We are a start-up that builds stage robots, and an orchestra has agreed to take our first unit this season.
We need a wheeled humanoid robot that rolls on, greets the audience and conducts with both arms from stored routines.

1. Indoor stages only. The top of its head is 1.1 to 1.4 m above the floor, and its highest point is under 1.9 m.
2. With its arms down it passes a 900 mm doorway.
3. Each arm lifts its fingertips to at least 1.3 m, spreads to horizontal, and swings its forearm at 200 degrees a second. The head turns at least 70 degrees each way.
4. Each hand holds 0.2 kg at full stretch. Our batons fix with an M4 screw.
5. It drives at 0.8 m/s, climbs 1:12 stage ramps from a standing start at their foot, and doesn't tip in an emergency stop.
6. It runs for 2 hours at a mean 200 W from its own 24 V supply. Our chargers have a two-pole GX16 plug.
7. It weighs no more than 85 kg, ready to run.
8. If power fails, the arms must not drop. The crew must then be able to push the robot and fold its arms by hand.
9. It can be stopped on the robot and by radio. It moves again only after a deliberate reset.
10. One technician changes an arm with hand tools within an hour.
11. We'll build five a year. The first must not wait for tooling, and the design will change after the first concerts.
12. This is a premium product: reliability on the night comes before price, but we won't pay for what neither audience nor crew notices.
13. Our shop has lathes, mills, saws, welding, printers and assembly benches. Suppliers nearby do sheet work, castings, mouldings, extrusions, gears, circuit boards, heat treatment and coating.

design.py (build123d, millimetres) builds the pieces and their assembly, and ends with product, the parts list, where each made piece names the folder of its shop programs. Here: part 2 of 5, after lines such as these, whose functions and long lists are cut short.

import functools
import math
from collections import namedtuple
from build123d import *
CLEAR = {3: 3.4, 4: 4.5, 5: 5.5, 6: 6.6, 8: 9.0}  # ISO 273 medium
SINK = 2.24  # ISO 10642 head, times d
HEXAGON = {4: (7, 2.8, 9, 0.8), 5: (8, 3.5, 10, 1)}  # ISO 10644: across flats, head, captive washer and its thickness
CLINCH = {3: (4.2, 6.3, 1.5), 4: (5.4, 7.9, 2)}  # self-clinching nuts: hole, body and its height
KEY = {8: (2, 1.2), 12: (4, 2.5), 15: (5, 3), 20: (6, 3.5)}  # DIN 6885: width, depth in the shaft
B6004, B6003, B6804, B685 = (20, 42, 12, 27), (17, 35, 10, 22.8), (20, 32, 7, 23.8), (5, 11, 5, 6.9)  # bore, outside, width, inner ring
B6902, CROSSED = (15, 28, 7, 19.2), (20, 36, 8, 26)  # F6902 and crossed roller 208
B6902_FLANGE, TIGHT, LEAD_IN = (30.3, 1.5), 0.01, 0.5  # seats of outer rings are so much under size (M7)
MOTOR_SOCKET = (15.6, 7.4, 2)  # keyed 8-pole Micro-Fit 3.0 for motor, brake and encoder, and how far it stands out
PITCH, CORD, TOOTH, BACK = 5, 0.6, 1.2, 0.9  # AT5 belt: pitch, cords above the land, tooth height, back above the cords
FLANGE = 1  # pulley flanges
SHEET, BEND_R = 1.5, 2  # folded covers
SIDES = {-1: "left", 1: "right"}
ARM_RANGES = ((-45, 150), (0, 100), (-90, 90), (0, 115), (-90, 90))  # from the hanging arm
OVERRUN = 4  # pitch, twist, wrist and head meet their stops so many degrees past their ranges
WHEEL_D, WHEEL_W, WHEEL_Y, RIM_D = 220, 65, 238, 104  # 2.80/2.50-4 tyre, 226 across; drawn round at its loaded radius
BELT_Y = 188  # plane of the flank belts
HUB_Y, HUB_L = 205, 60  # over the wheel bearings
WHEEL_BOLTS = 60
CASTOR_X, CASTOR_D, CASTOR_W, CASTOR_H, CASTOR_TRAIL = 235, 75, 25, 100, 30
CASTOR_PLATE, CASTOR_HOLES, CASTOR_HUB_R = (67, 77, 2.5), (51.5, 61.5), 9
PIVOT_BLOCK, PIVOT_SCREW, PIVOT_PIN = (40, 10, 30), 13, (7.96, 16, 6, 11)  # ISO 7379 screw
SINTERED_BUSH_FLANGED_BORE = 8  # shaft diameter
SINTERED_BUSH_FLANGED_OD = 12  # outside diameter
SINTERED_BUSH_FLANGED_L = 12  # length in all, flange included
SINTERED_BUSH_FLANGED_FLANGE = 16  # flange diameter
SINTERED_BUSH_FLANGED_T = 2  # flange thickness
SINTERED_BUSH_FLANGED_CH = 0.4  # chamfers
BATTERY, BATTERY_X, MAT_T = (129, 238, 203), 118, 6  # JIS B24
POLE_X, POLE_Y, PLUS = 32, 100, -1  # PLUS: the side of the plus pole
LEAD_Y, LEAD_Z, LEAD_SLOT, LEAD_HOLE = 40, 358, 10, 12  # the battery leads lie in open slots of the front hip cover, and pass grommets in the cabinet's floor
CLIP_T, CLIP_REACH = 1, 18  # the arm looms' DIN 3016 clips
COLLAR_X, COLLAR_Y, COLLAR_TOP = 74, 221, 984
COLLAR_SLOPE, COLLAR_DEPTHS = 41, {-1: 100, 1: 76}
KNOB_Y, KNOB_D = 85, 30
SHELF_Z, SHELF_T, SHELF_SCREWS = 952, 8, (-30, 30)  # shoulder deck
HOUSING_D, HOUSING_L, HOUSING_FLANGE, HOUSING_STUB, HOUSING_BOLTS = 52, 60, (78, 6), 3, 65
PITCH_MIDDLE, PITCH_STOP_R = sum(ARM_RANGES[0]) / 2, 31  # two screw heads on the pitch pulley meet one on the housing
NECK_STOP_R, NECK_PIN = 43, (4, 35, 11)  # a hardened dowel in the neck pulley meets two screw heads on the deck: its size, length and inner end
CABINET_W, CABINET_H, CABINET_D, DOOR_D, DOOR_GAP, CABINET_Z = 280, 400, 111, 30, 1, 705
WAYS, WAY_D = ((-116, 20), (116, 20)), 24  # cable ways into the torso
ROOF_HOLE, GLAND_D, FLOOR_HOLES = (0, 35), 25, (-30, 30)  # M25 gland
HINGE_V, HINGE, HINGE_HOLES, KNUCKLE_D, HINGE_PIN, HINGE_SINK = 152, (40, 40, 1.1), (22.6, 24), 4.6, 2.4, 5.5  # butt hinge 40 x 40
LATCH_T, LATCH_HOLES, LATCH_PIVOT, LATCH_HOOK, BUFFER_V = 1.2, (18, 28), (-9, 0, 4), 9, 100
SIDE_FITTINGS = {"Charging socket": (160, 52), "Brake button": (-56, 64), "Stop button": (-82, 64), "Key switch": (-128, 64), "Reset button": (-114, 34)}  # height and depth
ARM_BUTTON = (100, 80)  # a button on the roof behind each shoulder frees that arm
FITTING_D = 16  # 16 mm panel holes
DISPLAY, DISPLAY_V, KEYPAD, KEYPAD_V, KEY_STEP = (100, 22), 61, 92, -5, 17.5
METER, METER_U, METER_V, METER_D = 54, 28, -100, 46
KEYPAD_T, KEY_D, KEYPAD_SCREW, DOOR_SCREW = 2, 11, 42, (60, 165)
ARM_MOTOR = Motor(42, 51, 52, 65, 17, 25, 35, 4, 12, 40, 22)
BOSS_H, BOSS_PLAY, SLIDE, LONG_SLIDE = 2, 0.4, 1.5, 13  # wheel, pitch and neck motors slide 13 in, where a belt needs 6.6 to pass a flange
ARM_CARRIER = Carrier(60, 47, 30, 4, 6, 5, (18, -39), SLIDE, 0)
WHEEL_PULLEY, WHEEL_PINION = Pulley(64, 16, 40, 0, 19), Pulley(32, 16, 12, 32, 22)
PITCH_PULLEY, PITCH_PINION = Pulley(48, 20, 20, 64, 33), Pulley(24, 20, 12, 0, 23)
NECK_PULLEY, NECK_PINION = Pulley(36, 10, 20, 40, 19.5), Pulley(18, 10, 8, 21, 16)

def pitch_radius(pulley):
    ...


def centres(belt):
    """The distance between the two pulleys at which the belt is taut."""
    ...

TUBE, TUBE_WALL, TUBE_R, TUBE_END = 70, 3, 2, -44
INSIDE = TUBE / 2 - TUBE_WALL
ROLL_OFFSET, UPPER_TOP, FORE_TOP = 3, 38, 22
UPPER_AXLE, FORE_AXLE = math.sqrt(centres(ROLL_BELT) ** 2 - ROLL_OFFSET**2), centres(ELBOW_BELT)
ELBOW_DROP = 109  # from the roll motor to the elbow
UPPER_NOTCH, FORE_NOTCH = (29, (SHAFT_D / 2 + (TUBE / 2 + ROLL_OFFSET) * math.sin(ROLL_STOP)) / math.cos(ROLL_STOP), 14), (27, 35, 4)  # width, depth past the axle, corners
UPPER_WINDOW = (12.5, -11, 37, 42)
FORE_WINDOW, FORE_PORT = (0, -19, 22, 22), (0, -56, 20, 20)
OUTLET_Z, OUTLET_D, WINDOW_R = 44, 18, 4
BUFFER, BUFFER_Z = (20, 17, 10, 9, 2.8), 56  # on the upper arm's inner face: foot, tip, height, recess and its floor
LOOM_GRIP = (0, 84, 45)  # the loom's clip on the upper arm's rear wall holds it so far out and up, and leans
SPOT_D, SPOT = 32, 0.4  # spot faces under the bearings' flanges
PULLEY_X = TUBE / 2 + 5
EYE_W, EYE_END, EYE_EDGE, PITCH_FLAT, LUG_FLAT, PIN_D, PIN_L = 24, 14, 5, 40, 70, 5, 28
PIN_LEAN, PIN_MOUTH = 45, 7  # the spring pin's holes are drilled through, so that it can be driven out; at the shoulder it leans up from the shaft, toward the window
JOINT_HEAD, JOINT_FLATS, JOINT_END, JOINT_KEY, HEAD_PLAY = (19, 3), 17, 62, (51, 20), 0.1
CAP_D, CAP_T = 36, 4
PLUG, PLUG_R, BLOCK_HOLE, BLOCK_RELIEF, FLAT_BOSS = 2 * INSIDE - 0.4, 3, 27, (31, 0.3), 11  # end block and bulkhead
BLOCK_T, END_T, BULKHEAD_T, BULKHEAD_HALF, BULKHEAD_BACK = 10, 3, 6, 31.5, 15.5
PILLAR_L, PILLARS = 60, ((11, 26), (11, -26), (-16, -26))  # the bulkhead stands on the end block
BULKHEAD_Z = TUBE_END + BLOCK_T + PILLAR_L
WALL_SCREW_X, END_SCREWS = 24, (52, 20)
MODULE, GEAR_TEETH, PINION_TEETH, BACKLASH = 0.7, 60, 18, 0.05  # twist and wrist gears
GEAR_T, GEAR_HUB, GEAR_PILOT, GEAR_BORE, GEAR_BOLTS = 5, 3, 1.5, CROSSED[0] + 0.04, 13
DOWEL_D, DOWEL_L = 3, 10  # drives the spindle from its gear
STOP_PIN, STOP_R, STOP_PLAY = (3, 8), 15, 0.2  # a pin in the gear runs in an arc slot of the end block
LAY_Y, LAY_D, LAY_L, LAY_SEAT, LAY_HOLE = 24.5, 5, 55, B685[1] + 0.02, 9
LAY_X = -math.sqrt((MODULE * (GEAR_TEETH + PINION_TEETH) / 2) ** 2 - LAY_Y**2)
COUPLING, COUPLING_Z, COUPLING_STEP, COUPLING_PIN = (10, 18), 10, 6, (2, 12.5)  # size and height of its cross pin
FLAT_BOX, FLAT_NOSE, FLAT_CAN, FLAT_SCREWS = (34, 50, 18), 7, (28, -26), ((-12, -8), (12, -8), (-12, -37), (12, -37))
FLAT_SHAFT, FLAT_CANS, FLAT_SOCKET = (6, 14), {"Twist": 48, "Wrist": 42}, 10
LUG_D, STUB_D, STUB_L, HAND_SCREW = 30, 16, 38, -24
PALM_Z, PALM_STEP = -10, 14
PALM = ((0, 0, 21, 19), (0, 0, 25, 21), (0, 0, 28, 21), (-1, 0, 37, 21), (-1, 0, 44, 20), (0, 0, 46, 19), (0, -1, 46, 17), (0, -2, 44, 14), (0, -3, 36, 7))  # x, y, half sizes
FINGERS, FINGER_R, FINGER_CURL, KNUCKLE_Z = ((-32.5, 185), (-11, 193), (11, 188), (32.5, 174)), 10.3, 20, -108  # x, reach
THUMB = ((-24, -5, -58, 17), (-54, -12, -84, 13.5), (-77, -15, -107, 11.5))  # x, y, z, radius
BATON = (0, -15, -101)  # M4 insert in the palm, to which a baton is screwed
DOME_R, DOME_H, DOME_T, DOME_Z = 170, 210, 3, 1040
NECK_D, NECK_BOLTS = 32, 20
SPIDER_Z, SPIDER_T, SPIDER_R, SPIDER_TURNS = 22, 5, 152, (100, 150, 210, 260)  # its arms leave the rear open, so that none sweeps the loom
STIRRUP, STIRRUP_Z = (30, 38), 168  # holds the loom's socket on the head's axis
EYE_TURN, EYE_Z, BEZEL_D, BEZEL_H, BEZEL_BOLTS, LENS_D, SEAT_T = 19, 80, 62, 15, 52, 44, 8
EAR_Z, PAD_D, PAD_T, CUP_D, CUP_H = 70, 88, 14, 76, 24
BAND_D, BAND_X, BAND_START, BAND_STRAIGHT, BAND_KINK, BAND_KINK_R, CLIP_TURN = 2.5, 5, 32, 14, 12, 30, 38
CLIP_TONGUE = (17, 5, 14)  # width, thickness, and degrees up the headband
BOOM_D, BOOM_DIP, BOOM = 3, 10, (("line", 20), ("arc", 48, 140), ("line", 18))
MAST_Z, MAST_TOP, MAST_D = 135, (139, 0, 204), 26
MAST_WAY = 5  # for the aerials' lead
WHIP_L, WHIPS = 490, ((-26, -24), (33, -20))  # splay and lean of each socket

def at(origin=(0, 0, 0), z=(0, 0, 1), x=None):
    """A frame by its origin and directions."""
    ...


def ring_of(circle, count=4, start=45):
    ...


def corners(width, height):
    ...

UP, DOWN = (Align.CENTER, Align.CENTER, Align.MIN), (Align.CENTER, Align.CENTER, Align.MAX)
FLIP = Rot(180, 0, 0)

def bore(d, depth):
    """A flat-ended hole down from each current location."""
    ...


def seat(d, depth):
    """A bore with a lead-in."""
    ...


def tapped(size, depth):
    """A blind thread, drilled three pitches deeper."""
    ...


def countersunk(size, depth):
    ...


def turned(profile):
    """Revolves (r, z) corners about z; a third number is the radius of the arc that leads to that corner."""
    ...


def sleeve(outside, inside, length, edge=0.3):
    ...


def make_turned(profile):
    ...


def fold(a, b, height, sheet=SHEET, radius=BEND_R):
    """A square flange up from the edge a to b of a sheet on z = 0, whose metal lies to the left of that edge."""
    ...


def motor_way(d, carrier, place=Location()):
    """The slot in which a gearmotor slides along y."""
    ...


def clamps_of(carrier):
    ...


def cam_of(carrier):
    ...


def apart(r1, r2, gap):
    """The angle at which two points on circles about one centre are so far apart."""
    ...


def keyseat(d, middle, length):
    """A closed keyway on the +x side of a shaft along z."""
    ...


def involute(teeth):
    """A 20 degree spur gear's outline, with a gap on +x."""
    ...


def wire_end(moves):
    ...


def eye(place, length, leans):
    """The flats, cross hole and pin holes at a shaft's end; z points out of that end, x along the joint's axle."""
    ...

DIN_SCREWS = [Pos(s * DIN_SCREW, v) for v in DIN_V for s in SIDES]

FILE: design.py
def make_collar():
    """Drawn as it is folded: its top lies on z = 0 and the flanges rise."""
    reach = BEND_R + SHEET
    x, run = COLLAR_X - reach, max(COLLAR_DEPTHS.values()) + 10
    with BuildPart() as collar:
        with BuildSketch():
            Rectangle(2 * x, 2 * COLLAR_Y)
            Circle(NECK_D / 2 + 3, mode=Mode.SUBTRACT)
        extrude(amount=SHEET)
        for end, depth in COLLAR_DEPTHS.items():
            fold((end * x, -end * COLLAR_Y), (end * x, end * COLLAR_Y), depth)
        with BuildSketch(Plane.YZ):
            for s in SIDES:
                Polygon((s * COLLAR_Y, 6), (s * COLLAR_Y, 6 + run), (s * (COLLAR_Y - run / math.tan(math.radians(COLLAR_SLOPE))), 6 + run), align=None)
        extrude(amount=COLLAR_X + 1, both=True, mode=Mode.SUBTRACT)
        with Locations(*[at((i * COLLAR_X, s * KNOB_Y, COLLAR_TOP - SHELF_Z - SHELF_T / 2), (i, 0, 0)) for i in SIDES for s in SIDES]):
            bore(CLEAR[5], SHEET)
    return collar.part


# ================================================================ cabinet: x is the robot's y, y is up, z points to the rear
def tray(depth):
    w, h = CABINET_W / 2 - BEND_R - SHEET, CABINET_H / 2 - BEND_R - SHEET
    Box(2 * w, 2 * h, SHEET, align=UP)
    edge = [(w, -h), (w, h), (-w, h), (-w, -h), (w, -h)]
    for a, b in zip(edge, edge[1:]):
        fold(a, b, depth)


def on_wall(side, v, depth):
    return at((side * CABINET_W / 2, v, depth), (side, 0, 0), (0, 0, 1))


SEAM = CABINET_D + DOOR_GAP / 2
DOOR = Pos(0, 0, CABINET_D + DOOR_GAP + DOOR_D) * Rot(0, 180, 0)
HINGES, LATCH = [on_wall(1, s * HINGE_V, SEAM) for s in SIDES], on_wall(-1, 0, SEAM)
HINGE_SCREWS = {i: [p * Pos(i * HINGE_HOLES[0] / 2, j * HINGE_HOLES[1] / 2) for p in HINGES for j in SIDES] for i in SIDES}
LATCH_SCREWS = {i: [LATCH * Pos(i * LATCH_HOLES[0] / 2, j * LATCH_HOLES[1] / 2) for j in SIDES] for i in SIDES}
ROOF = at((ROOF_HOLE[0], CABINET_H / 2, ROOF_HOLE[1]), (0, 1, 0))
FLOOR = [at((u, -CABINET_H / 2, 60), (0, -1, 0)) for u in FLOOR_HOLES]
ARM_BUTTONS = [at((s * ARM_BUTTON[0], CABINET_H / 2, ARM_BUTTON[1]), (0, 1, 0)) for s in SIDES]
FITTINGS = [on_wall(1, *spot) for spot in SIDE_FITTINGS.values()] + ARM_BUTTONS
KEYPAD_SCREWS = corners(2 * KEYPAD_SCREW, 2 * KEYPAD_SCREW)
DOOR_SCREWS = [Pos(0, KEYPAD_V) * p for p in KEYPAD_SCREWS] + [Pos(s * DOOR_SCREW[0], DOOR_SCREW[1]) for s in SIDES]


def make_cabinet():
    with BuildPart() as box:
        tray(CABINET_D)
        with Locations(*[Pos(0, 0, SHEET) * p for p in DIN_SCREWS]):
            bore(CLEAR[4], SHEET)
        with Locations(*[(u, v, SHEET) for u, v in WAYS]):
            bore(WAY_D, SHEET)
        with Locations(ROOF):
            bore(GLAND_D + 0.2, SHEET)
        with Locations(*FLOOR):
            bore(LEAD_HOLE, SHEET)
        with Locations(*FITTINGS):
            bore(FITTING_D + 0.2, SHEET)
        with Locations(*HINGE_SCREWS[-1], *LATCH_SCREWS[-1]):
            bore(CLINCH[3][0], SHEET)
    return box.part


def make_door():
    with BuildPart() as door:
        tray(DOOR_D)
        with BuildSketch():
            with Locations((0, DISPLAY_V)):
                Rectangle(DISPLAY[0] - 4, DISPLAY[1] - 4)
            with Locations((0, KEYPAD_V)):
                RectangleRounded(30, 12, 3)
            with Locations(*[(s * METER_U, METER_V) for s in SIDES]):
                Circle(METER_D / 2)
        extrude(amount=SHEET, mode=Mode.SUBTRACT)
        with Locations(*[DOOR.inverse() * p for p in HINGE_SCREWS[1] + LATCH_SCREWS[1]], *[p * FLIP for p in DOOR_SCREWS]):
            bore(CLINCH[3][0], SHEET)
    return door.part


# ================================================================ arms
BLOCK_Z = TUBE_END + BLOCK_T / 2
WALL_SCREWS = [at((i * WALL_SCREW_X, s * TUBE / 2, BLOCK_Z), (0, s, 0)) for s in SIDES for i in SIDES]
BELT_FACE = at((-TUBE / 2, 0, 0), (-1, 0, 0), (0, -1, 0))
BUFFER_PLACES = {s: at((0, -s * TUBE / 2, BUFFER_Z), (0, -s, 0)) for s in SIDES}
GRIP_SCREWS = {s: Pos(TUBE / 2, s * LOOM_GRIP[0], LOOM_GRIP[1]) * Rot(-s * LOOM_GRIP[2], 0, 0) * at((0, -s * CLIP_REACH, 0), (1, 0, 0), (0, 0, -s)) for s in SIDES}  # y points to the loom
CAN_HOLE = ARM_MOTOR.can_d + 1
UPPER_CUTS = (ROLL_OFFSET, UPPER_AXLE, UPPER_TOP, UPPER_NOTCH, -1, [(1, UPPER_WINDOW)])
FORE_CUTS = (0, FORE_AXLE, FORE_TOP, FORE_NOTCH, 1, [(-1, FORE_WINDOW), (1, FORE_PORT)])


def link_tube(axle_y, axle_z, top, notch, notch_side, windows):
    with BuildSketch(Plane.XY.offset(TUBE_END)) as section:
        RectangleRounded(TUBE, TUBE, TUBE_R)
        Rectangle(2 * INSIDE, 2 * INSIDE, mode=Mode.SUBTRACT)
    extrude(section.sketch, amount=axle_z + top - TUBE_END)
    extrude(BELT_FACE * motor_way(ARM_MOTOR.box_d + BOSS_PLAY, ARM_CARRIER), amount=-TUBE_WALL, mode=Mode.SUBTRACT)
    with Locations(*[BELT_FACE * p for p in clamps_of(ARM_CARRIER)]):
        bore(CLEAR[ARM_CARRIER.screw], TUBE_WALL)
    with Locations(BELT_FACE * cam_of(ARM_CARRIER)):
        bore(CLINCH[4][0], TUBE_WALL)
    with BuildSketch(Plane.YZ.offset(TUBE / 2)) as rear:
        SlotCenterToCenter(2 * SLIDE, CAN_HOLE, rotation=90)
        with Locations((0, OUTLET_Z)):
            Circle(OUTLET_D / 2)
    extrude(rear.sketch, amount=-TUBE_WALL, mode=Mode.SUBTRACT)
    for side, (x, z, width, height), corner in [(notch_side, (0, top, notch[0], 2 * (top + notch[1])), notch[2]), *[(*window, WINDOW_R) for window in windows]]:
        with BuildSketch(Plane.XZ.offset(-side * (TUBE / 2 - TUBE_WALL / 2))) as opening:
            with Locations((x, axle_z + z)):
                RectangleRounded(width, height, corner)
        extrude(opening.sketch, amount=TUBE_WALL / 2, both=True, mode=Mode.SUBTRACT)
    with Locations(at((TUBE / 2, axle_y, axle_z), (1, 0, 0))):
        bore(B6902[1] - TIGHT, TUBE)
    with Locations(*[at((s * TUBE / 2, axle_y, axle_z), (s, 0, 0)) for s in SIDES]):
        bore(SPOT_D, SPOT)
    with Locations(*WALL_SCREWS):
        countersunk(3, TUBE_WALL)


def make_upper_arm(side):
    with BuildPart() as tube:
        link_tube(*UPPER_CUTS)
        with Locations(BUFFER_PLACES[1]):
            bore(CLINCH[4][0], TUBE_WALL)
        with Locations(GRIP_SCREWS[1]):
            bore(CLEAR[4], TUBE_WALL)
        if side < 0:
            mirror(about=Plane.XZ, mode=Mode.REPLACE)
    return tube.part


def make_forearm(side):
    with BuildPart() as tube:
        link_tube(*FORE_CUTS)
        if side < 0:
            mirror(about=Plane.XZ, mode=Mode.REPLACE)
    return tube.part


BEARING_OUT = TUBE / 2 - SPOT + B6902_FLANGE[1]
HEAD_SEAT = -BEARING_OUT - HEAD_PLAY  # the pin, not the head, locates the axle
JOINT_AXLE = [(0, HEAD_SEAT - JOINT_HEAD[1]), (JOINT_HEAD[0] / 2 - 0.5, HEAD_SEAT - JOINT_HEAD[1]), (JOINT_HEAD[0] / 2, HEAD_SEAT - JOINT_HEAD[1] + 0.5), (JOINT_HEAD[0] / 2, HEAD_SEAT),
              (B6902[0] / 2 - 0.01, HEAD_SEAT), (B6902[0] / 2 - 0.01, JOINT_END - 0.5), (B6902[0] / 2 - 0.51, JOINT_END), (0, JOINT_END)]
EYE_SPACER = sleeve(JOINT_HEAD[0], B6902[0] + 0.2, BEARING_OUT - B6902[2] - EYE_W / 2)
AXLE_COLLAR = sleeve(JOINT_HEAD[0], B6902[0] + 0.2, PULLEY_X - BEARING_OUT)
JOINT_CAP = [(CLEAR[5] / 2, 0), (CAP_D / 2, 0), (CAP_D / 2, CAP_T - 1), (CAP_D / 2 - 1, CAP_T), (SINK * 5 / 2, CAP_T), (CLEAR[5] / 2, CAP_T - (SINK * 5 - CLEAR[5]) / 2)]


def make_joint_axle():  # shoulder roll and elbow
    with BuildPart() as axle:
        turned(JOINT_AXLE)
        keyseat(B6902[0], *JOINT_KEY)
        with Locations(*[at((s * B6902[0] / 2, 0, 0), (s, 0, 0)) for s in SIDES]):
            bore(PIN_D, B6902[0])
            Cone(PIN_D / 2, PIN_MOUTH / 2, (PIN_MOUTH - PIN_D) / 2, align=DOWN, mode=Mode.SUBTRACT)
        with Locations(*[(s * JOINT_HEAD[0] / 2, 0, HEAD_SEAT) for s in SIDES]):  # flats, square to the pin's hole: a spanner turns it into line
            Box(JOINT_HEAD[0] - JOINT_FLATS, *JOINT_HEAD, align=DOWN, mode=Mode.SUBTRACT)
        with Locations((0, 0, JOINT_END)):
            tapped(5, 9)
    return axle.part


def make_bulkhead():  # carries the twist or wrist motor
    with BuildPart() as plate:
        with BuildSketch():
            with Locations((BULKHEAD_BACK, 0)):
                RectangleRounded(BULKHEAD_HALF + BULKHEAD_BACK, 2 * BULKHEAD_HALF, PLUG_R, align=(Align.MAX, Align.CENTER))
        extrude(amount=BULKHEAD_T)
        with Locations((LAY_X, LAY_Y, BULKHEAD_T)):
            bore(FLAT_BOSS + 0.1, BULKHEAD_T)
        with Locations(*[Pos(LAY_X + x, LAY_Y + y) * FLIP for x, y in FLAT_SCREWS]):
            countersunk(3, BULKHEAD_T)
        with Locations(*[(x, y, BULKHEAD_T) for x, y in PILLARS]):
            bore(CLEAR[3], BULKHEAD_T)
    return plate.part


TWIST_STOP = ARM_RANGES[2][1] + OVERRUN
STOP_ARC = TWIST_STOP - math.degrees(STOP_PLAY / STOP_R)


def stop_slot(width):
    with BuildSketch(Plane.XY.offset(CROSSED[2])) as slot:
        SlotArc(CenterArc((0, 0), STOP_R, 180 - STOP_ARC, 2 * STOP_ARC), width)
    return slot.sketch


def make_end_block():
    with BuildPart() as block:
        with BuildSketch():
            RectangleRounded(PLUG, PLUG, PLUG_R)
        extrude(amount=BLOCK_T)
        chamfer(block.edges().group_by(Axis.Z)[-1], LEAD_IN)
        with Locations(FLIP):
            seat(CROSSED[1] - TIGHT, CROSSED[2])
            bore(BLOCK_RELIEF[0], CROSSED[2] + BLOCK_RELIEF[1])
            bore(BLOCK_HOLE, BLOCK_T)
        extrude(stop_slot(STOP_PIN[0] + 2 * STOP_PLAY), amount=BLOCK_T, dir=(0, 0, 1), mode=Mode.SUBTRACT)
        with Locations((0, 0, BLOCK_T)):
            with Locations(*corners(*END_SCREWS), *PILLARS):
                bore(3, BLOCK_T)
            with Locations((LAY_X, LAY_Y)):
                seat(LAY_SEAT, B685[2])
                bore(LAY_HOLE, BLOCK_T)
        with Locations(*[at((i * WALL_SCREW_X, s * PLUG / 2, BLOCK_T / 2), (0, s, 0)) for s in SIDES for i in SIDES]):
            tapped(3, 8)
        with Locations(*[at((-PLUG / 2, s * ARM_CARRIER.clamps[0], BLOCK_T / 2), (-1, 0, 0)) for s in SIDES]):
            tapped(ARM_CARRIER.screw, 10)
    return block.part


def make_end_plate():
    with BuildPart() as plate:
        with BuildSketch():
            RectangleRounded(TUBE, TUBE, TUBE_R)
            Circle(CROSSED[3] / 2 + 2.5, mode=Mode.SUBTRACT)
        extrude(amount=END_T)
        with Locations(*[Pos(0, 0, END_T) * p for p in corners(*END_SCREWS)]):
            countersunk(3, END_T)
    return plate.part


SPINDLE_TOP = CROSSED[2] + GEAR_PILOT - 0.2  # spindles are measured from the tube's end
ELBOW_Z = -ELBOW_DROP - TUBE_END


def spindle_profile(shank, step, end):
    r, collar = CROSSED[0] / 2, CROSSED[3] / 2
    return [(0, end), (shank / 2 - 1, end), (shank / 2, end + 1), (shank / 2, step), (collar, step), (collar, 0), (r, 0), (r, SPINDLE_TOP - 0.4), (r - 0.4, SPINDLE_TOP), (0, SPINDLE_TOP)]


ELBOW_LUG, WRIST_SPINDLE = spindle_profile(LUG_D, -END_T - 1, ELBOW_Z - EYE_END), spindle_profile(STUB_D, -END_T - 1, -END_T - STUB_L)
LUG_EYE = at((0, 0, ELBOW_Z), (0, 0, -1), (0, 1, 0))
GEAR_SCREWS, GEAR_DOWEL, GEAR_STOP = ring_of(GEAR_BOLTS, 3, 0), Pos(-GEAR_BOLTS / 2, 0), Pos(-STOP_R, 0)


def gear_holes():
    with Locations(*[Pos(0, 0, SPINDLE_TOP) * p for p in GEAR_SCREWS]):
        tapped(3, 7)
    with Locations(Pos(0, 0, SPINDLE_TOP) * GEAR_DOWEL):
        bore(DOWEL_D - TIGHT, DOWEL_L / 2 + 2)


def make_elbow_lug():
    with BuildPart() as lug:
        turned(ELBOW_LUG)
        eye(LUG_EYE, LUG_FLAT, (90,))
        gear_holes()
    return lug.part


def make_wrist_spindle():
    with BuildPart() as spindle:
        turned(WRIST_SPINDLE)
        gear_holes()
        with Locations(at((STUB_D / 2, 0, HAND_SCREW - END_T), (1, 0, 0))):
            bore(4, STUB_D)
    return spindle.part


def gear_profile():
    tip, hub, pilot = MODULE * (GEAR_TEETH + 2) / 2, CROSSED[3] / 2 - 0.5, GEAR_BORE / 2
    return [(pilot, 0), (hub, 0), (hub, GEAR_HUB - 0.8), (hub + 0.8, GEAR_HUB, 0.8), (tip, GEAR_HUB), (tip, GEAR_HUB + GEAR_T), (3, GEAR_HUB + GEAR_T), (3, GEAR_PILOT), (pilot, GEAR_PILOT)]


def make_twist_gear():
    with BuildPart() as gear:
        turned(gear_profile())
        extrude(involute(GEAR_TEETH), amount=GEAR_HUB + GEAR_T, dir=(0, 0, 1), mode=Mode.INTERSECT)
        with Locations(*[Pos(0, 0, GEAR_HUB + GEAR_T) * p for p in GEAR_SCREWS]):
            bore(CLEAR[3], GEAR_HUB + GEAR_T)
        with Locations(Pos(0, 0, GEAR_HUB + GEAR_T) * GEAR_DOWEL):
            bore(DOWEL_D + 0.1, GEAR_HUB + GEAR_T)
        with Locations(Pos(0, 0, GEAR_HUB + GEAR_T) * GEAR_STOP):
            bore(STOP_PIN[0], GEAR_T)
    return gear.part


PRESSED = LAY_D - 0.02
PINION_T, PINION_HUB, PINION_TIP = GEAR_T + 1, 0.4, MODULE * (PINION_TEETH + 2) / 2  # its hub lies on the bearing, which is pressed flush with the lay shaft's end
PINION_BLANK = [(PRESSED / 2 + 0.3, 0), (B685[3] / 2, 0), (B685[3] / 2, PINION_HUB), (PINION_TIP - LEAD_IN, PINION_HUB), (PINION_TIP, PINION_HUB + LEAD_IN), (PINION_TIP, PINION_T),
                (PRESSED / 2 + 0.3, PINION_T), (PRESSED / 2, PINION_T - 0.3), (PRESSED / 2, 0.3)]


def coupling_profile():
    """The lay shaft is pressed in against a mandrel, flush with the step; the motor's shaft slides in from above and is pinned."""
    (d, length), tight, free = COUPLING, PRESSED / 2, FLAT_SHAFT[0] / 2 + 0.01
    return [(tight + 0.3, 0), (d / 2 - LEAD_IN, 0), (d / 2, LEAD_IN), (d / 2, length - LEAD_IN), (d / 2 - LEAD_IN, length), (free + 0.3, length), (free, length - 0.3),
            (free, COUPLING_STEP), (tight, COUPLING_STEP), (tight, 0.3)]


def make_twist_pinion():
    with BuildPart() as pinion:
        turned(PINION_BLANK)
        extrude(involute(PINION_TEETH), amount=PINION_T, dir=(0, 0, 1), mode=Mode.INTERSECT)
    return pinion.part


def make_coupling():
    with BuildPart() as coupling:
        turned(coupling_profile())
        with Locations(at((COUPLING[0] / 2, 0, COUPLING_PIN[1]), (1, 0, 0))):
            bore(COUPLING_PIN[0], COUPLING[0])
    return coupling.part


def phalanx(a, b):
    """A tapered bone with round ends between two (x, y, z, radius)."""
    way = Vector(b[:3]) - Vector(a[:3])
    lean, length = math.asin((a[3] - b[3]) / way.length), way.length
    rim = lambda r, z: (r * math.cos(lean), z + r * math.sin(lean))
    return at(a[:3], way) * make_turned([(0, -a[3]), (*rim(a[3], 0), -a[3]), rim(b[3], length), (0, length + b[3], -b[3])])


def digit(joints):
    for a, b in zip(joints, joints[1:]):
        add(phalanx((*a[:3], a[3] - 0.6), b))


@functools.cache
def right_hand():
    with BuildPart() as hand:
        loft([Face(Wire.make_ellipse(a, b, Plane((x, y, PALM_Z - k * PALM_STEP)))) for k, (x, y, a, b) in enumerate(PALM)])
        for x, reach in FINGERS:
            run = reach - FINGER_R + 1 + KNUCKLE_Z
            digit([(x, -2 - FINGER_CURL * t**2, KNUCKLE_Z - t * run, FINGER_R + 0.5 - 1.5 * t) for t in (0, 0.42, 0.74, 1)])
        digit(THUMB)
        with BuildSketch(Plane.XY.offset(-50)):
            with Locations((3, 0)):
                Ellipse(24, 14)
        with BuildSketch(Plane.XY.offset(-94)):
            with Locations((2, -1)):
                Ellipse(38, 12)
        loft(mode=Mode.SUBTRACT)  # hollow palm
        bore(STUB_D + 0.3, STUB_L)
        bore(10, 52)  # lets the powder out
        with Locations(at((0, 30, HAND_SCREW), (0, 1, 0))):
            bore(8, 16)
            bore(CLEAR[4], 30)
        with Locations(at(BATON, (0, -1, 0))):
            Cylinder(4.5, 5, align=UP, mode=Mode.SUBTRACT)
            bore(INSERT_D, INSERT_L + 3)
    return hand.part


def make_hand(side):
    """The fingers point to -z, the thumb to -x, and the palm faces the body."""
    return right_hand() if side > 0 else mirror(right_hand(), about=Plane.XZ)


# ================================================================ head
def on_dome(turn, z):
    """A frame on the dome, so many degrees to the left of straight ahead: z is the normal and y points uphill."""
    r = DOME_R * math.sqrt(1 - (z / DOME_H) ** 2)
    return Rot(0, 0, turn) * at((-r, 0, z), (-r / DOME_R**2, 0, z / DOME_H**2), (0, -1, 0))


EYES, EARS, MAST = [on_dome(-s * EYE_TURN, EYE_Z) for s in SIDES], [on_dome(-s * 90, EAR_Z) for s in SIDES], on_dome(180, MAST_Z)
SPIDER_SCREWS, BEZEL_SCREWS, MAST_SCREWS = [Rot(0, 0, turn) * Pos(SPIDER_R, 0) for turn in SPIDER_TURNS], ring_of(BEZEL_BOLTS, 3, 90), [Pos(0, s * 10) for s in SIDES]
INSERT_D, INSERT_L, EYE_LAMP_D = 5, 6, 10  # M4 heat-set inserts


def make_dome():
    with BuildPart() as dome:
        with BuildSketch(Plane.XZ):
            Ellipse(DOME_R, DOME_H)
            Ellipse(DOME_R - DOME_T, DOME_H - DOME_T, mode=Mode.SUBTRACT)
            Rectangle(DOME_R, DOME_H, align=Align.MIN, mode=Mode.INTERSECT)
        revolve(axis=Axis.Z)
        with Locations(*[p * Pos(2.5, 0, SPIDER_Z + SPIDER_T) for p in SPIDER_SCREWS]):  # lugs
            Box(23, 18, 12, align=UP)
        with Locations(*[Pos(0, 0, SPIDER_Z + SPIDER_T) * p * FLIP for p in SPIDER_SCREWS]):
            bore(INSERT_D, INSERT_L + 3)
        for places, d in ((EYES, BEZEL_D - 2), (EARS, 56), ([MAST], 40)):  # flat seats
            with Locations(*[p * Pos(0, 0, 0.5) for p in places]):
                Cylinder(d / 2, SEAT_T, align=DOWN)
        with Locations(*[p * Pos(0, 0, 0.5) for p in EYES]):
            bore(EYE_LAMP_D + 0.2, SEAT_T)
        with Locations(*[p * Pos(0, 0, 0.5) * q for p in EYES for q in BEZEL_SCREWS]):
            bore(CLEAR[3], SEAT_T)
        with Locations(*[p * Pos(0, 0, 0.5) for p in EARS]):
            bore(CLEAR[5], SEAT_T)
        with Locations(*[MAST * Pos(0, 0, 0.5) * q for q in MAST_SCREWS]):
            bore(CLEAR[4], SEAT_T)
        with Locations(MAST * Pos(0, 0, 0.5)):
            bore(MAST_WAY, SEAT_T)
        with BuildSketch(Plane.YZ):
            with Locations((0, STIRRUP_Z - DOME_T)):
                Rectangle(STIRRUP[1], DOME_H - STIRRUP_Z, align=(Align.CENTER, Align.MIN))
            with Locations((0, STIRRUP_Z)):
                Rectangle(STIRRUP[1] - 2 * DOME_T, DOME_H, align=(Align.CENTER, Align.MIN), mode=Mode.SUBTRACT)
        extrude(amount=STIRRUP[0] / 2, both=True)
        with Locations((0, 0, STIRRUP_Z)):
            bore(FITTING_D + 0.3, DOME_T)
    return dome.part


def make_head_plate():
    with BuildPart() as plate:
        with BuildSketch() as outline:
            Circle(46)
            with Locations(*[p * Pos(-SPIDER_R / 2, 0) for p in SPIDER_SCREWS]):
                SlotCenterToCenter(SPIDER_R, 22)
            fillet(outline.vertices().filter_by(lambda v: 40 < math.hypot(v.X, v.Y) < 50 and abs(v.Y) > 1), 8)
            with Locations(*SPIDER_SCREWS, *ring_of(NECK_BOLTS)):
                Circle(CLEAR[4] / 2, mode=Mode.SUBTRACT)
        extrude(amount=SPIDER_T)
    return plate.part


LENS_SEAT = BEZEL_H - 4
BEZEL = [(LENS_D / 2 - 2, 0), (BEZEL_D / 2, 0), (BEZEL_D / 2, BEZEL_H - 6), (BEZEL_D / 2 - 3, BEZEL_H - 3), (BEZEL_D / 2 - 5, BEZEL_H - 3), (BEZEL_D / 2 - 5, BEZEL_H - 1), (BEZEL_D / 2 - 6, BEZEL_H),
         (LENS_D / 2 + 0.55, BEZEL_H), (LENS_D / 2 + 0.05, BEZEL_H - 0.5), (LENS_D / 2 + 0.05, LENS_SEAT), (LENS_D / 2 - 2, LENS_SEAT)]


def cap_profile(d, rim, height):
    """A spherical cap on a short cylinder."""
    rise = height - rim
    return [(0, 0), (d / 2, 0), (d / 2, rim), (0, height, -((d / 2) ** 2 + rise**2) / (2 * rise))]


LENS, EAR_CUP = cap_profile(LENS_D, 4, 11), cap_profile(CUP_D, 4, CUP_H + 1)
EAR_PAD = [(CLEAR[5] / 2, 0), (PAD_D / 2 - 3, 0), (PAD_D / 2, 3, -3), (PAD_D / 2, PAD_T - 3), (PAD_D / 2 - 3, PAD_T, -3), (CUP_D / 2 + 0.1, PAD_T), (CUP_D / 2 + 0.1, PAD_T - 2), (CLEAR[5] / 2, PAD_T - 2)]
BOOM_START = Rot(0, 0, 180 + BOOM_DIP) * Pos(BAND_START, 0, PAD_T / 2 - 1)


def make_eye_bezel():
    with BuildPart() as bezel:
        turned(BEZEL)
        with Locations(*[p * FLIP for p in BEZEL_SCREWS]):
            tapped(3, 6)
    return bezel.part


def make_ear_cup():
    with BuildPart() as cup:
        turned(EAR_CUP)
        with Locations(FLIP):
            tapped(5, 12)
    return cup.part


def make_ear_pad(side):
    with BuildPart() as pad:
        turned(EAR_PAD)
        with Locations(*[at((s * BAND_X, PAD_D / 2, PAD_T / 2 - 1), (0, 1, 0)) for s in SIDES]):
            bore(BAND_D + 0.1, PAD_D / 2 - BAND_START)
        if side < 0:
            with Locations(BOOM_START * at((PAD_D / 2 - BAND_START, 0, 0), (1, 0, 0))):
                bore(BOOM_D + 0.1, PAD_D / 2 - BAND_START)
    return pad.part


SEAT = Pos(0, 0, 0.5)
BAND = EARS[0] * SEAT * at((0, BAND_START, PAD_T / 2 - 1), (-1, 0, 0), (0, 1, 0))
BOOM_PLACE = EARS[0] * SEAT * BOOM_START * Rot(-90, 0, 0)

BAND_LEG = [("line", BAND_STRAIGHT), ("arc", BAND_KINK, BAND_KINK_R)]
BAND_BOW = BAND * wire_end(BAND_LEG)
BAND_TURN = math.degrees(math.asin(BAND_BOW.x_axis.direction.Z))
BAND_R = -BAND_BOW.position.Y / math.sin(math.radians(BAND_TURN))
HEADBAND = [*BAND_LEG, ("arc", 2 * BAND_TURN, BAND_R), *BAND_LEG[::-1]]
CLIPS = [BAND_BOW * wire_end([("arc", BAND_TURN + s * CLIP_TURN, BAND_R)]) * Rot(90, 0, 0) * Rot(0, 0, 90 + 90 * s) for s in SIDES]


def make_band_clip():
    """x runs up the headband, z points away from the dome."""
    band = Axis((0, 0, -BAND_R), (0, 1, 0))
    with BuildPart() as clip:
        with BuildSketch(Plane.XY.offset(-2)):
            RectangleRounded(28, 30, 6)
        extrude(amount=9, taper=12)
        with BuildSketch(Plane.YZ) as tongue:
            with Locations((0, 1.5)):
                RectangleRounded(*CLIP_TONGUE[:2], 1.5)
        revolve(tongue.sketch, band, CLIP_TONGUE[2])
        for s in SIDES:
            with Locations(at((0, s * BAND_X, -BAND_R), (0, 1, 0), (1, 0, 0))):
                Torus(BAND_R, BAND_D / 2 + 0.1, mode=Mode.SUBTRACT)
                Cylinder(BAND_R - 0.5, BAND_D + 0.1, mode=Mode.SUBTRACT)
    return clip.part


SOCKET = 24
WHIP_PLACES = [Pos(MAST_TOP) * Rot(0, lean, 0) * Rot(-splay, 0, 0) * Pos(0, 0, SOCKET) for splay, lean in WHIPS]


def make_aerial_mast():
    foot = MAST * SEAT
    with BuildPart() as mast:
        with Locations(foot):
            Cylinder(19, 14, align=UP)
        loft([Face(Wire.make_circle(d / 2, Plane((MAST_TOP[0], 0, z)))) for d, z in ((20, (foot * Pos(0, 0, 12)).position.Z), (16, MAST_TOP[2]))])
        with Locations(MAST_TOP):
            Sphere(MAST_D / 2)
        with Locations(*WHIP_PLACES):
            Cylinder(5.5, SOCKET - 6, align=DOWN)
            bore(INSERT_D, INSERT_L + 2)
        with Locations(*[foot * p * FLIP for p in MAST_SCREWS]):
            bore(INSERT_D, INSERT_L + 3)
        with Locations(foot * FLIP):
            bore(MAST_WAY, 13)
        with Locations(Pos(MAST_TOP) * Pos(0, 0, 2)):
            bore(MAST_WAY, MAST_TOP[2] + 4 - (foot * Pos(0, 0, 10)).position.Z)
        with Locations(*WHIP_PLACES):
            bore(MAST_WAY - 1, SOCKET)
    return mast.part


# ================================================================ bought parts
def screw_size(name):
    return [int(v) for v in name.split(" M")[1].split("x")]


def make_hexagon_screw(d, length):
    """The captive washer bears on z = 0."""
    across, high, washer_d, washer = HEXAGON[d]
    with BuildPart() as screw:
        turned([(0, washer - length), (0.38 * d, washer - length), (d / 2, washer + 0.12 * d - length), (d / 2, 0), (washer_d / 2, 0), (washer_d / 2, washer), (0, washer)])
        with BuildSketch(Plane.XY.offset(washer)):
            RegularPolygon(across / 2, 6, major_radius=False)
        extrude(amount=high)
    return screw.part


@functools.cache
def make_screw(name):
    """ISO 4762 cap, ISO 7380 button, ISO 10642 and 14581 countersunk, ISO 4026 set and ISO 10644 hexagon screws."""
    kind, (d, length) = name.split()[0], screw_size(name)
    if kind == "ISO10644":
        return make_hexagon_screw(d, length)
    shank = [(0, -length), (0.38 * d, -length), (d / 2, 0.12 * d - length)]
    cap = {3: 5.5, 4: 7, 5: 8.5, 6: 10, 8: 13}.get(d, 0) / 2
    head, top, key = {
        "ISO4762": ([(d / 2, 0), (cap, 0), (cap, 0.9 * d), (cap - 0.1 * d, d), (0, d)], d, 0.8 * d),
        "ISO7380": ([(d / 2, 0), (0.95 * d, 0), (0.95 * d, 0.08 * d), (0.42 * d, 0.55 * d, -1.1 * d), (0, 0.55 * d)], 0.55 * d, 0.62 * d),
        "ISO14581": ([(d / 2, (d - HINGE_SINK) / 2), (HINGE_SINK / 2, 0), (0, 0)], 0, 0.62 * d),
        "ISO10642": ([(d / 2, (1 - SINK) * d / 2), (SINK * d / 2, 0), (0, 0)], 0, 0.62 * d),
        "ISO4026": ([(d / 2, 0), (0, 0)], 0, d / 2),
    }[kind]
    with BuildPart() as screw:
        turned(shank + head)
        with BuildSketch(Plane.XY.offset(top)):
            RegularPolygon(key / 2, 6, major_radius=False)
        extrude(amount=-0.42 * d, mode=Mode.SUBTRACT)
    return screw.part


def make_ring(outside, inside, length, flange=None):
    with BuildPart() as ring:
        Cylinder(outside / 2, length, align=UP)
        if flange:
            Cylinder(flange[0] / 2, flange[1], align=UP)
        if inside:
            Cylinder(inside / 2, length, align=UP, mode=Mode.SUBTRACT)
    return ring.part


def make_inner_ring(bearing):
    return make_ring(bearing[3], bearing[0], bearing[2])


def make_outer_ring(bearing, flange=None):
    return make_ring(bearing[1], bearing[3] + 0.5, bearing[2], flange)


def make_nut(d, across, height, collar=0):
    """A collar holds a nylon insert."""
    with BuildPart() as nut:
        with BuildSketch():
            RegularPolygon(across / 2, 6, major_radius=False)
        extrude(amount=height)
        if collar:
            with Locations((0, 0, height)):
                Cone(0.47 * across, 0.4 * across, collar, align=UP)
        Cylinder(d / 2, height + collar, align=UP, mode=Mode.SUBTRACT)
    return nut.part


def make_clinch_nut(d):
    hole, body, high = CLINCH[d]
    return make_turned([(d / 2, -0.9), (hole / 2, -0.9), (hole / 2, 0), (body / 2, 0), (body / 2, high), (d / 2, high)])


def make_dowel(d, length):
    return make_turned([(0, 0), (0.4 * d, 0), (d / 2, 0.1 * d), (d / 2, length - 0.1 * d), (0.4 * d, length), (0, length)])


def make_spring_pin(d, length):
    """ISO 8752, as it sits in its hole, down from z = 0."""
    with BuildPart() as pin:
        turned([(0.3 * d, 0), (0.3 * d, -length), (0.4 * d, -length), (d / 2, 0.2 * d - length), (d / 2, -0.2 * d), (0.4 * d, 0)])
        with Locations((0, -d / 2)):
            Box(0.12 * d, d, length, align=DOWN, mode=Mode.SUBTRACT)
    return pin.part


def make_sintered_bush_flanged_bush():
    with BuildPart() as bush:
        with Locations((0, 0, SINTERED_BUSH_FLANGED_T - SINTERED_BUSH_FLANGED_L)):
            Cylinder(SINTERED_BUSH_FLANGED_OD / 2, SINTERED_BUSH_FLANGED_L, align=(Align.CENTER, Align.CENTER, Align.MIN))
        Cylinder(SINTERED_BUSH_FLANGED_FLANGE / 2, SINTERED_BUSH_FLANGED_T, align=(Align.CENTER, Align.CENTER, Align.MIN))
        Cylinder(SINTERED_BUSH_FLANGED_BORE / 2, 3 * SINTERED_BUSH_FLANGED_L, mode=Mode.SUBTRACT)
        rims = bush.edges().filter_by(GeomType.CIRCLE).group_by(Axis.Z)
        chamfer(rims[0] + rims[-1], SINTERED_BUSH_FLANGED_CH)
    return bush.part


def make_pivot_screw():
    d, length, size, thread = PIVOT_PIN
    with BuildPart() as screw:
        turned([(0, -thread), (size / 2 - 0.6, -thread), (size / 2, 0.6 - thread), (size / 2, -2.6), (2.3, -2.6), (2.3, 0), (d / 2, 0), (d / 2, length), (6.5, length), (6.5, length + 5), (6, length + 5.5), (0, length + 5.5)])
        with BuildSketch(Plane.XY.offset(length + 5.5)):
            RegularPolygon(2, 6, major_radius=False)
        extrude(amount=-3.3, mode=Mode.SUBTRACT)
    return screw.part


def make_hanging_ring(outside, inside, length):
    """A threaded rod or heat-set insert, down from z = 0."""
    return make_turned([(inside / 2, 0), (inside / 2, -length), (outside / 2, -length), (outside / 2, 0)])


def make_key(d, length):
    with BuildPart() as key:
        with BuildSketch():
            SlotOverall(length, KEY[d][0])
        extrude(amount=KEY[d][0])
    return key.part


def key_place(d, middle):
    return at((d / 2 - KEY[d][1], 0, middle), (1, 0, 0), (0, 0, 1))


def key_top(d):
    return d / 2 - KEY[d][1] + KEY[d][0]


def make_standoff(d, across, length, stud):
    with BuildPart() as post:
        with BuildSketch():
            RegularPolygon(across / 2, 6, major_radius=False)
        extrude(amount=length)
        Cylinder(d / 2, stud, align=DOWN)
        with Locations((0, 0, length)):
            bore(d, 2 * d + 2)
    return post.part


@functools.cache
def make_gearbox(motor):
    with BuildPart() as box:
        Cylinder(motor.box_d / 2, motor.box_l, align=DOWN)
        chamfer(box.edges(), 0.5)
        Cylinder(motor.boss_d / 2, BOSS_H, align=UP)
        with Locations((0, 0, BOSS_H)):
            bore(motor.shaft_d + 0.1, 20)
        with Locations(*ring_of(motor.bolts)):
            bore(motor.screw, 10)
    return box.part


def make_can(motor):
    with BuildPart() as can:
        with Locations((0, 0, -motor.box_l)):
            Cylinder(motor.can_d / 2, motor.can_l, align=DOWN)
    return can.part


def motor_socket(mouth):
    """A socket with its latch; z points out of its mouth."""
    width, height, _ = MOTOR_SOCKET
    with Locations(mouth):
        Box(width, height, 8, align=DOWN)
        with Locations((0, height / 2)):
            Box(2, 2, 2, align=DOWN)
        Box(width - 2, height - 2, 7, align=DOWN, mode=Mode.SUBTRACT)


def cap_radius(motor):
    return motor.can_d / 2 + (motor.can_d > motor.box_d)


def cap_socket(motor):
    return at((0, cap_radius(motor) + MOTOR_SOCKET[2], 1 - motor.box_l - motor.can_l - motor.cap_l / 2), (0, 1, 0), (1, 0, 0))


def make_encoder_cap(motor):
    """It holds the encoder, and the brake where there is one."""
    r, z = cap_radius(motor), -motor.box_l - motor.can_l
    end = z - motor.cap_l
    with BuildPart() as cap:
        turned([(0, z), (0, end - 3), (8, end - 3), (10, end), (r - 3, end), (r, end + 3, -3), (r, z)])
        motor_socket(cap_socket(motor))
    return cap.part


def make_motor_shaft(motor):
    with BuildPart() as shaft:
        turned([(0, BOSS_H - 19.5), (motor.shaft_d / 2, BOSS_H - 19.5), (motor.shaft_d / 2, motor.shaft_l - 0.5), (motor.shaft_d / 2 - 0.5, motor.shaft_l), (0, motor.shaft_l)])
        with BuildSketch(Plane((0, 0, motor.shaft_l - 0.5 - motor.key_l / 2), x_dir=(0, 0, 1), z_dir=(1, 0, 0))):
            SlotOverall(motor.key_l, KEY[motor.shaft_d][0])  # its key, fitted as sold
        extrude(amount=key_top(motor.shaft_d))
    return shaft.part


FLAT_Z = BULKHEAD_Z + BULKHEAD_T
FLAT_MOUTH = at((FLAT_CAN[0] / 2 + MOTOR_SOCKET[2], FLAT_CAN[1], FLAT_BOX[2] + FLAT_SOCKET), (1, 0, 0), (0, 1, 0))


def make_flat_motor(name):
    with BuildPart() as motor:
        with BuildSketch():
            with Locations((0, FLAT_NOSE - FLAT_BOX[1] / 2)):
                RectangleRounded(*FLAT_BOX[:2], 3)
        extrude(amount=FLAT_BOX[2])
        Cylinder(FLAT_BOSS / 2, 3, align=DOWN)
        with Locations((0, FLAT_CAN[1], FLAT_BOX[2])):
            Cylinder(FLAT_CAN[0] / 2, FLAT_CANS[name] - 10, align=UP)
            Cylinder(FLAT_CAN[0] / 2 - 2, FLAT_CANS[name], align=UP)  # encoder
        motor_socket(FLAT_MOUTH)
        with Locations(Pos(0, 0, -3) * FLIP):
            bore(FLAT_SHAFT[0] + 0.1, 15)
        with Locations(*[Pos(p) * FLIP for p in FLAT_SCREWS]):
            bore(3, 6)
    return motor.part


def make_flat_motor_shaft():
    d, length = FLAT_SHAFT
    with BuildPart() as shaft:
        turned([(0, -length), (d / 2 - LEAD_IN, -length), (d / 2, LEAD_IN - length), (d / 2, 11.5), (0, 11.5)])
        with Locations(at((d / 2, 0, COUPLING_Z + COUPLING_PIN[1] - FLAT_Z), (1, 0, 0))):
            bore(COUPLING_PIN[0], d)
    return shaft.part


def toothed_width(pulley):
    return pulley.belt + 1 + 2 * FLANGE


def set_screw_z(pulley):
    """In the hub, or between the teeth where the hub is short."""
    wide = toothed_width(pulley)
    return (wide + pulley.length) / 2 if pulley.length - wide > 6 else wide / 2


def set_screw_reach(pulley):
    return pulley.hub / 2 if set_screw_z(pulley) > toothed_width(pulley) else pitch_radius(pulley) - CORD


PITCH_STOPS = [Rot(0, 0, s * ((ARM_RANGES[0][1] - ARM_RANGES[0][0]) / 2 + OVERRUN + apart(PITCH_STOP_R, HOUSING_BOLTS / 2, 8.5))) * Pos(PITCH_STOP_R, 0) for s in SIDES]
NECK_PIN_PLACE = at((0, NECK_PIN[2], (toothed_width(NECK_PULLEY) + NECK_PULLEY.length) / 2), (0, 1, 0))


def make_pulley(pulley, set_screw=False):
    """The first flange lies on z = 0; the keyway and a groove are on +x."""
    r, wide = pitch_radius(pulley) - CORD, toothed_width(pulley)
    with BuildPart() as wheel:
        with BuildSketch(Plane.XY.offset(FLANGE)):
            groove = ((0, -2), (TOOTH + 0.1, -1.4), (TOOTH + 0.1, 1.4), (0, 2))
            Polygon(*[((r - deep) * math.cos(a := (k * PITCH + along) / (r + CORD)), (r - deep) * math.sin(a)) for k in range(pulley.teeth) for deep, along in groove], align=None)
        extrude(amount=wide - pulley.flanges * FLANGE)
        with Locations(*[(0, 0, 0), (0, 0, wide - FLANGE)][:pulley.flanges]):
            Cylinder(r + 3, FLANGE, align=UP)
        if pulley.hub:
            with Locations((0, 0, wide)):
                Cylinder(pulley.hub / 2, pulley.length - wide, align=UP)
        Cylinder(pulley.bore / 2, pulley.length, align=UP, mode=Mode.SUBTRACT)
        if pulley is WHEEL_PULLEY:  # a web that is screwed to the rim
            Cylinder(r - 8, wide - 6, align=UP, mode=Mode.SUBTRACT)
            with Locations(*[Pos(0, 0, wide) * p for p in ring_of(WHEEL_BOLTS)]):
                bore(CLEAR[6], 6)
        else:
            Box(key_top(pulley.bore) + 0.2, KEY[pulley.bore][0], pulley.length, align=(Align.MIN, Align.CENTER, Align.MIN), mode=Mode.SUBTRACT)
        if pulley.seat:
            with Locations(FLIP):
                seat(B6804[1] - TIGHT, pulley.seat)
                bore(B6804[1] - 4, pulley.seat + 0.5)
        if set_screw:
            with Locations(at((set_screw_reach(pulley), 0, set_screw_z(pulley)), (1, 0, 0))):
                bore(4, set_screw_reach(pulley))
        if pulley is PITCH_PULLEY:
            with Locations(*[p * FLIP for p in PITCH_STOPS]):
                bore(5, 14)
        if pulley is NECK_PULLEY:
            with Locations(NECK_PIN_PLACE * FLIP):
                bore(NECK_PIN[0] - TIGHT, pulley.hub / 2)
    return wheel.part


def belt_run(belt, spin):
    """The belt's lean, its straight run, and where along it a tooth sits if the first pulley has a groove at spin degrees."""
    r1, r2, c = pitch_radius(belt.pulley), pitch_radius(belt.pinion), centres(belt)
    lean = math.asin((r1 - r2) / c)
    run = c * math.cos(lean)
    return r1, r2, c, lean, run, (2 * run + r2 * (math.pi - 2 * lean) + r1 * (lean - math.pi / 2 - math.radians(spin))) % PITCH


def pinion_spin(belt, spin):
    """The angle at which the motor's pulley meshes; its set screw looks away from the other pulley."""
    _, r2, _, lean, run, first = belt_run(belt, spin)
    return math.degrees(math.pi / 2 - lean - (first - run) / r2) % (360 / belt.pinion.teeth)


def make_belt(belt, spin=0):
    """Round the joint's pulley at the origin and the motor's on +x, centred on z = 0."""
    r1, r2, c, lean, run, first = belt_run(belt, spin)

    def spot(s, out):
        s %= PITCH * belt.teeth
        if s < run:
            return (r1 + out) * math.sin(lean) + s * math.cos(lean), (r1 + out) * math.cos(lean) - s * math.sin(lean)
        if (s := s - run) < r2 * (math.pi - 2 * lean):
            return c + (r2 + out) * math.cos(t := math.pi / 2 - lean - s / r2), (r2 + out) * math.sin(t)
        if (s := s - r2 * (math.pi - 2 * lean)) < run:
            return c + (r2 + out) * math.sin(lean) - s * math.cos(lean), -(r2 + out) * math.cos(lean) - s * math.sin(lean)
        return (r1 + out) * math.cos(t := lean - math.pi / 2 - (s - run) / r1), (r1 + out) * math.sin(t)

    tooth = ((-1.8, -CORD), (-1.25, -CORD - TOOTH), (1.25, -CORD - TOOTH), (1.8, -CORD))
    a, b = spot(0, BACK), spot(run - 1e-9, BACK)
    with BuildPart() as loop:
        with BuildLine() as back:
            Line(a, b)
            ThreePointArc(b, (c + r2 + BACK, 0), (b[0], -b[1]))
            Line((b[0], -b[1]), (a[0], -a[1]))
            ThreePointArc((a[0], -a[1]), (-r1 - BACK, 0), a)
        teeth = Wire.make_polygon([spot(first + k * PITCH + along, out) for k in range(belt.teeth) for along, out in tooth])
        extrude(Pos(0, 0, -belt.pulley.belt / 2) * Face(back.wire(), [teeth]), amount=belt.pulley.belt, dir=(0, 0, 1))
    return loop.part


def make_tyre():
    r, w, bead = WHEEL_D / 2, WHEEL_W / 2, RIM_D / 2
    with BuildPart() as tyre:
        turned([(bead, -22), (bead + 8, -26), (r - 12, 5 - w, -50), (r, -12, -18), (r, -9), (r - 3, -9), (r - 3, -6), (r, -6), (r, 6), (r - 3, 6), (r - 3, 9), (r, 9), (r, 12), (r - 12, w - 5, -18), (bead + 8, 26, -50), (bead, 22)])
        with BuildSketch(Plane.XZ):
            with Locations((r - 29, 0)):
                Ellipse(22, 24)  # the air
        revolve(axis=Axis.Z, mode=Mode.SUBTRACT)
        with Locations(*[Rot(0, 0, 12 * k + 3 * s) * Pos(r - 3, 0, s * 25) * Rot(0, -s * 38, 0) for k in range(30) for s in SIDES]):
            Box(14, 4, 30, mode=Mode.SUBTRACT)  # tread blocks
    return tyre.part


RIM_FACE = BELT_Y + toothed_width(WHEEL_PULLEY) / 2 - WHEEL_Y


def make_wheel_rim():
    near, seat, bead = HUB_Y - WHEEL_Y, (B6003[1] - TIGHT) / 2, RIM_D / 2
    far = near + HUB_L
    with BuildPart() as rim:
        turned([(seat + 0.5, RIM_FACE - 4), (WHEEL_PULLEY.bore / 2 - 0.05, RIM_FACE - 4), (WHEEL_PULLEY.bore / 2 - 0.05, RIM_FACE), (37, RIM_FACE), (37, -28), (23, -24), (23, -3), (bead - 3, -3), (bead - 3, -24), (bead + 6, -28), (bead + 8, -26),
                (bead, -22), (bead, 22), (bead + 8, 26), (bead + 6, 28), (bead - 3, 24), (bead - 6, 8), (26, 8), (22, far), (seat, far), (seat, far - B6003[2]), (seat - 3, far - B6003[2]), (seat - 3, near + B6003[2]), (seat, near + B6003[2]), (seat, near), (seat + 0.5, near)])
        with Locations(*[Pos(0, 0, RIM_FACE) * p * FLIP for p in ring_of(WHEEL_BOLTS)]):
            bore(6, 11.5)
        for p in ring_of(72):  # the nuts that join its halves
            with BuildSketch(Plane(Pos(0, 0, 8) * p)):
                RegularPolygon(5, 6, major_radius=False)
            extrude(amount=7)
    return rim.part


FORK_TOP, CASTOR_AXLE, FORK_IN, FORK_T = -11.5, CASTOR_D / 2 - CASTOR_H, 32, 2.5


def make_castor_plate():
    with BuildPart() as plate:
        with BuildSketch():
            RectangleRounded(*CASTOR_PLATE[:2], 6)
            with Locations(*corners(*CASTOR_HOLES)):
                Circle(CLEAR[8] / 2, mode=Mode.SUBTRACT)
        extrude(amount=-CASTOR_PLATE[2])
        under = FORK_TOP - FORK_T - 0.1
        turned([(0, -1), (0, under - 2.4), (5, under - 2.4), (7.4, under), (5, under), (5, -6.9), (23, -6.9), (18, -1)])  # race and king pin
    return plate.part


def make_castor_fork():
    with BuildPart() as fork:
        with BuildSketch(Plane.YZ):
            with Locations((0, FORK_TOP - CASTOR_H)):
                RectangleRounded(FORK_IN + 2 * FORK_T, 2 * CASTOR_H, 6)
                RectangleRounded(FORK_IN, 2 * (CASTOR_H - FORK_T), 3.5, mode=Mode.SUBTRACT)
        extrude(amount=CASTOR_D, both=True)
        with BuildSketch(Plane.XZ):
            Polygon((25, FORK_TOP), (-25, FORK_TOP), (-CASTOR_TRAIL - 12, CASTOR_AXLE + 2), (-CASTOR_TRAIL + 7, CASTOR_AXLE - 10), (25, FORK_TOP - 12), align=None)
            with Locations((-CASTOR_TRAIL, CASTOR_AXLE)):
                Circle(13)
        extrude(amount=CASTOR_D, both=True, mode=Mode.INTERSECT)
        with Locations((0, 0, FORK_TOP)):
            Cone(25, 23, 4.5, align=UP)
            Cylinder(5.05, 20, mode=Mode.SUBTRACT)
        with Locations(at((-CASTOR_TRAIL, 0, CASTOR_AXLE), (0, 1, 0))):
            Cylinder(4, FORK_IN + 10)
        for s in SIDES:
            with BuildSketch(Plane((-CASTOR_TRAIL, s * (FORK_IN / 2 + FORK_T), CASTOR_AXLE), z_dir=(0, s, 0))):
                RegularPolygon(6.5, 6, major_radius=False)
            extrude(amount=5)
    return fork.part


def make_castor_wheel():
    r, w = CASTOR_D / 2, CASTOR_W / 2
    return make_turned([(CASTOR_HUB_R, -7), (r - 12, -7), (r - 10, -w), (r - 7, -w), (r, 7 - w, -7), (r, w - 7), (r - 7, w, -7), (r - 10, w), (r - 12, 7), (CASTOR_HUB_R, 7)])


def make_castor_hub():
    """With a dished thread guard on each side."""
    half = [(4.05, FORK_IN / 2 - 0.2), (CASTOR_HUB_R, FORK_IN / 2 - 0.2), (CASTOR_HUB_R, 14.4), (14, 14.4), (25, 12.4), (25, 11.6), (14, 13.6), (CASTOR_HUB_R, 13.6)]
    return make_turned([*half, *[(r, -z) for r, z in half[::-1]]])


POLE = (13, 18)


def make_battery():
    deep, wide, high = BATTERY
    with BuildPart() as battery:
        with BuildSketch():
            RectangleRounded(deep, wide, 3)
        extrude(amount=high)
        with Locations(*[(x, s * wide / 2, 10) for x in (-42, 0, 42) for s in SIDES]):
            Box(36, 6, high - 58, align=UP, mode=Mode.SUBTRACT)  # ribbed ends
        for s in SIDES:  # the cord by which it is carried hangs down each end
            for a, b in (((14, high - 48), (0, 80)), ((0, 80), (-14, high - 48))):
                start, way = Vector(a[0], s * (wide / 2 - 2.5), a[1]), Vector(b[0] - a[0], 0, b[1] - a[1])
                with Locations(at(start, way)):
                    Box(2.5, 2.5, way.length, align=UP)
        with BuildSketch(Plane.XY.offset(high - 22)):
            Rectangle(deep + 2, wide + 2)
            RectangleRounded(deep - 3, wide - 3, 2, mode=Mode.SUBTRACT)
        extrude(amount=1.5, mode=Mode.SUBTRACT)  # the lid's seam
        with Locations(*[(POLE_X, s * POLE_Y, high) for s in SIDES]):
            Cylinder(POLE[0] / 2, POLE[1], align=UP)
    return battery.part


def make_pole_clamp(fused=False):
    with BuildPart() as clamp:
        Cylinder(12, 11, align=UP)
        with Locations((0, -24, 1)):
            Box(18 if fused else 14, 32, 12 if fused else 7, align=UP)
        with Locations((0, 13, 0)):
            Box(26, 8, 11, align=UP)
        with Locations(at((0, 13, 5.5), (1, 0, 0))):
            Cylinder(4.5, 36)
        Cylinder(POLE[0] / 2, 11, align=UP, mode=Mode.SUBTRACT)
    return clamp.part
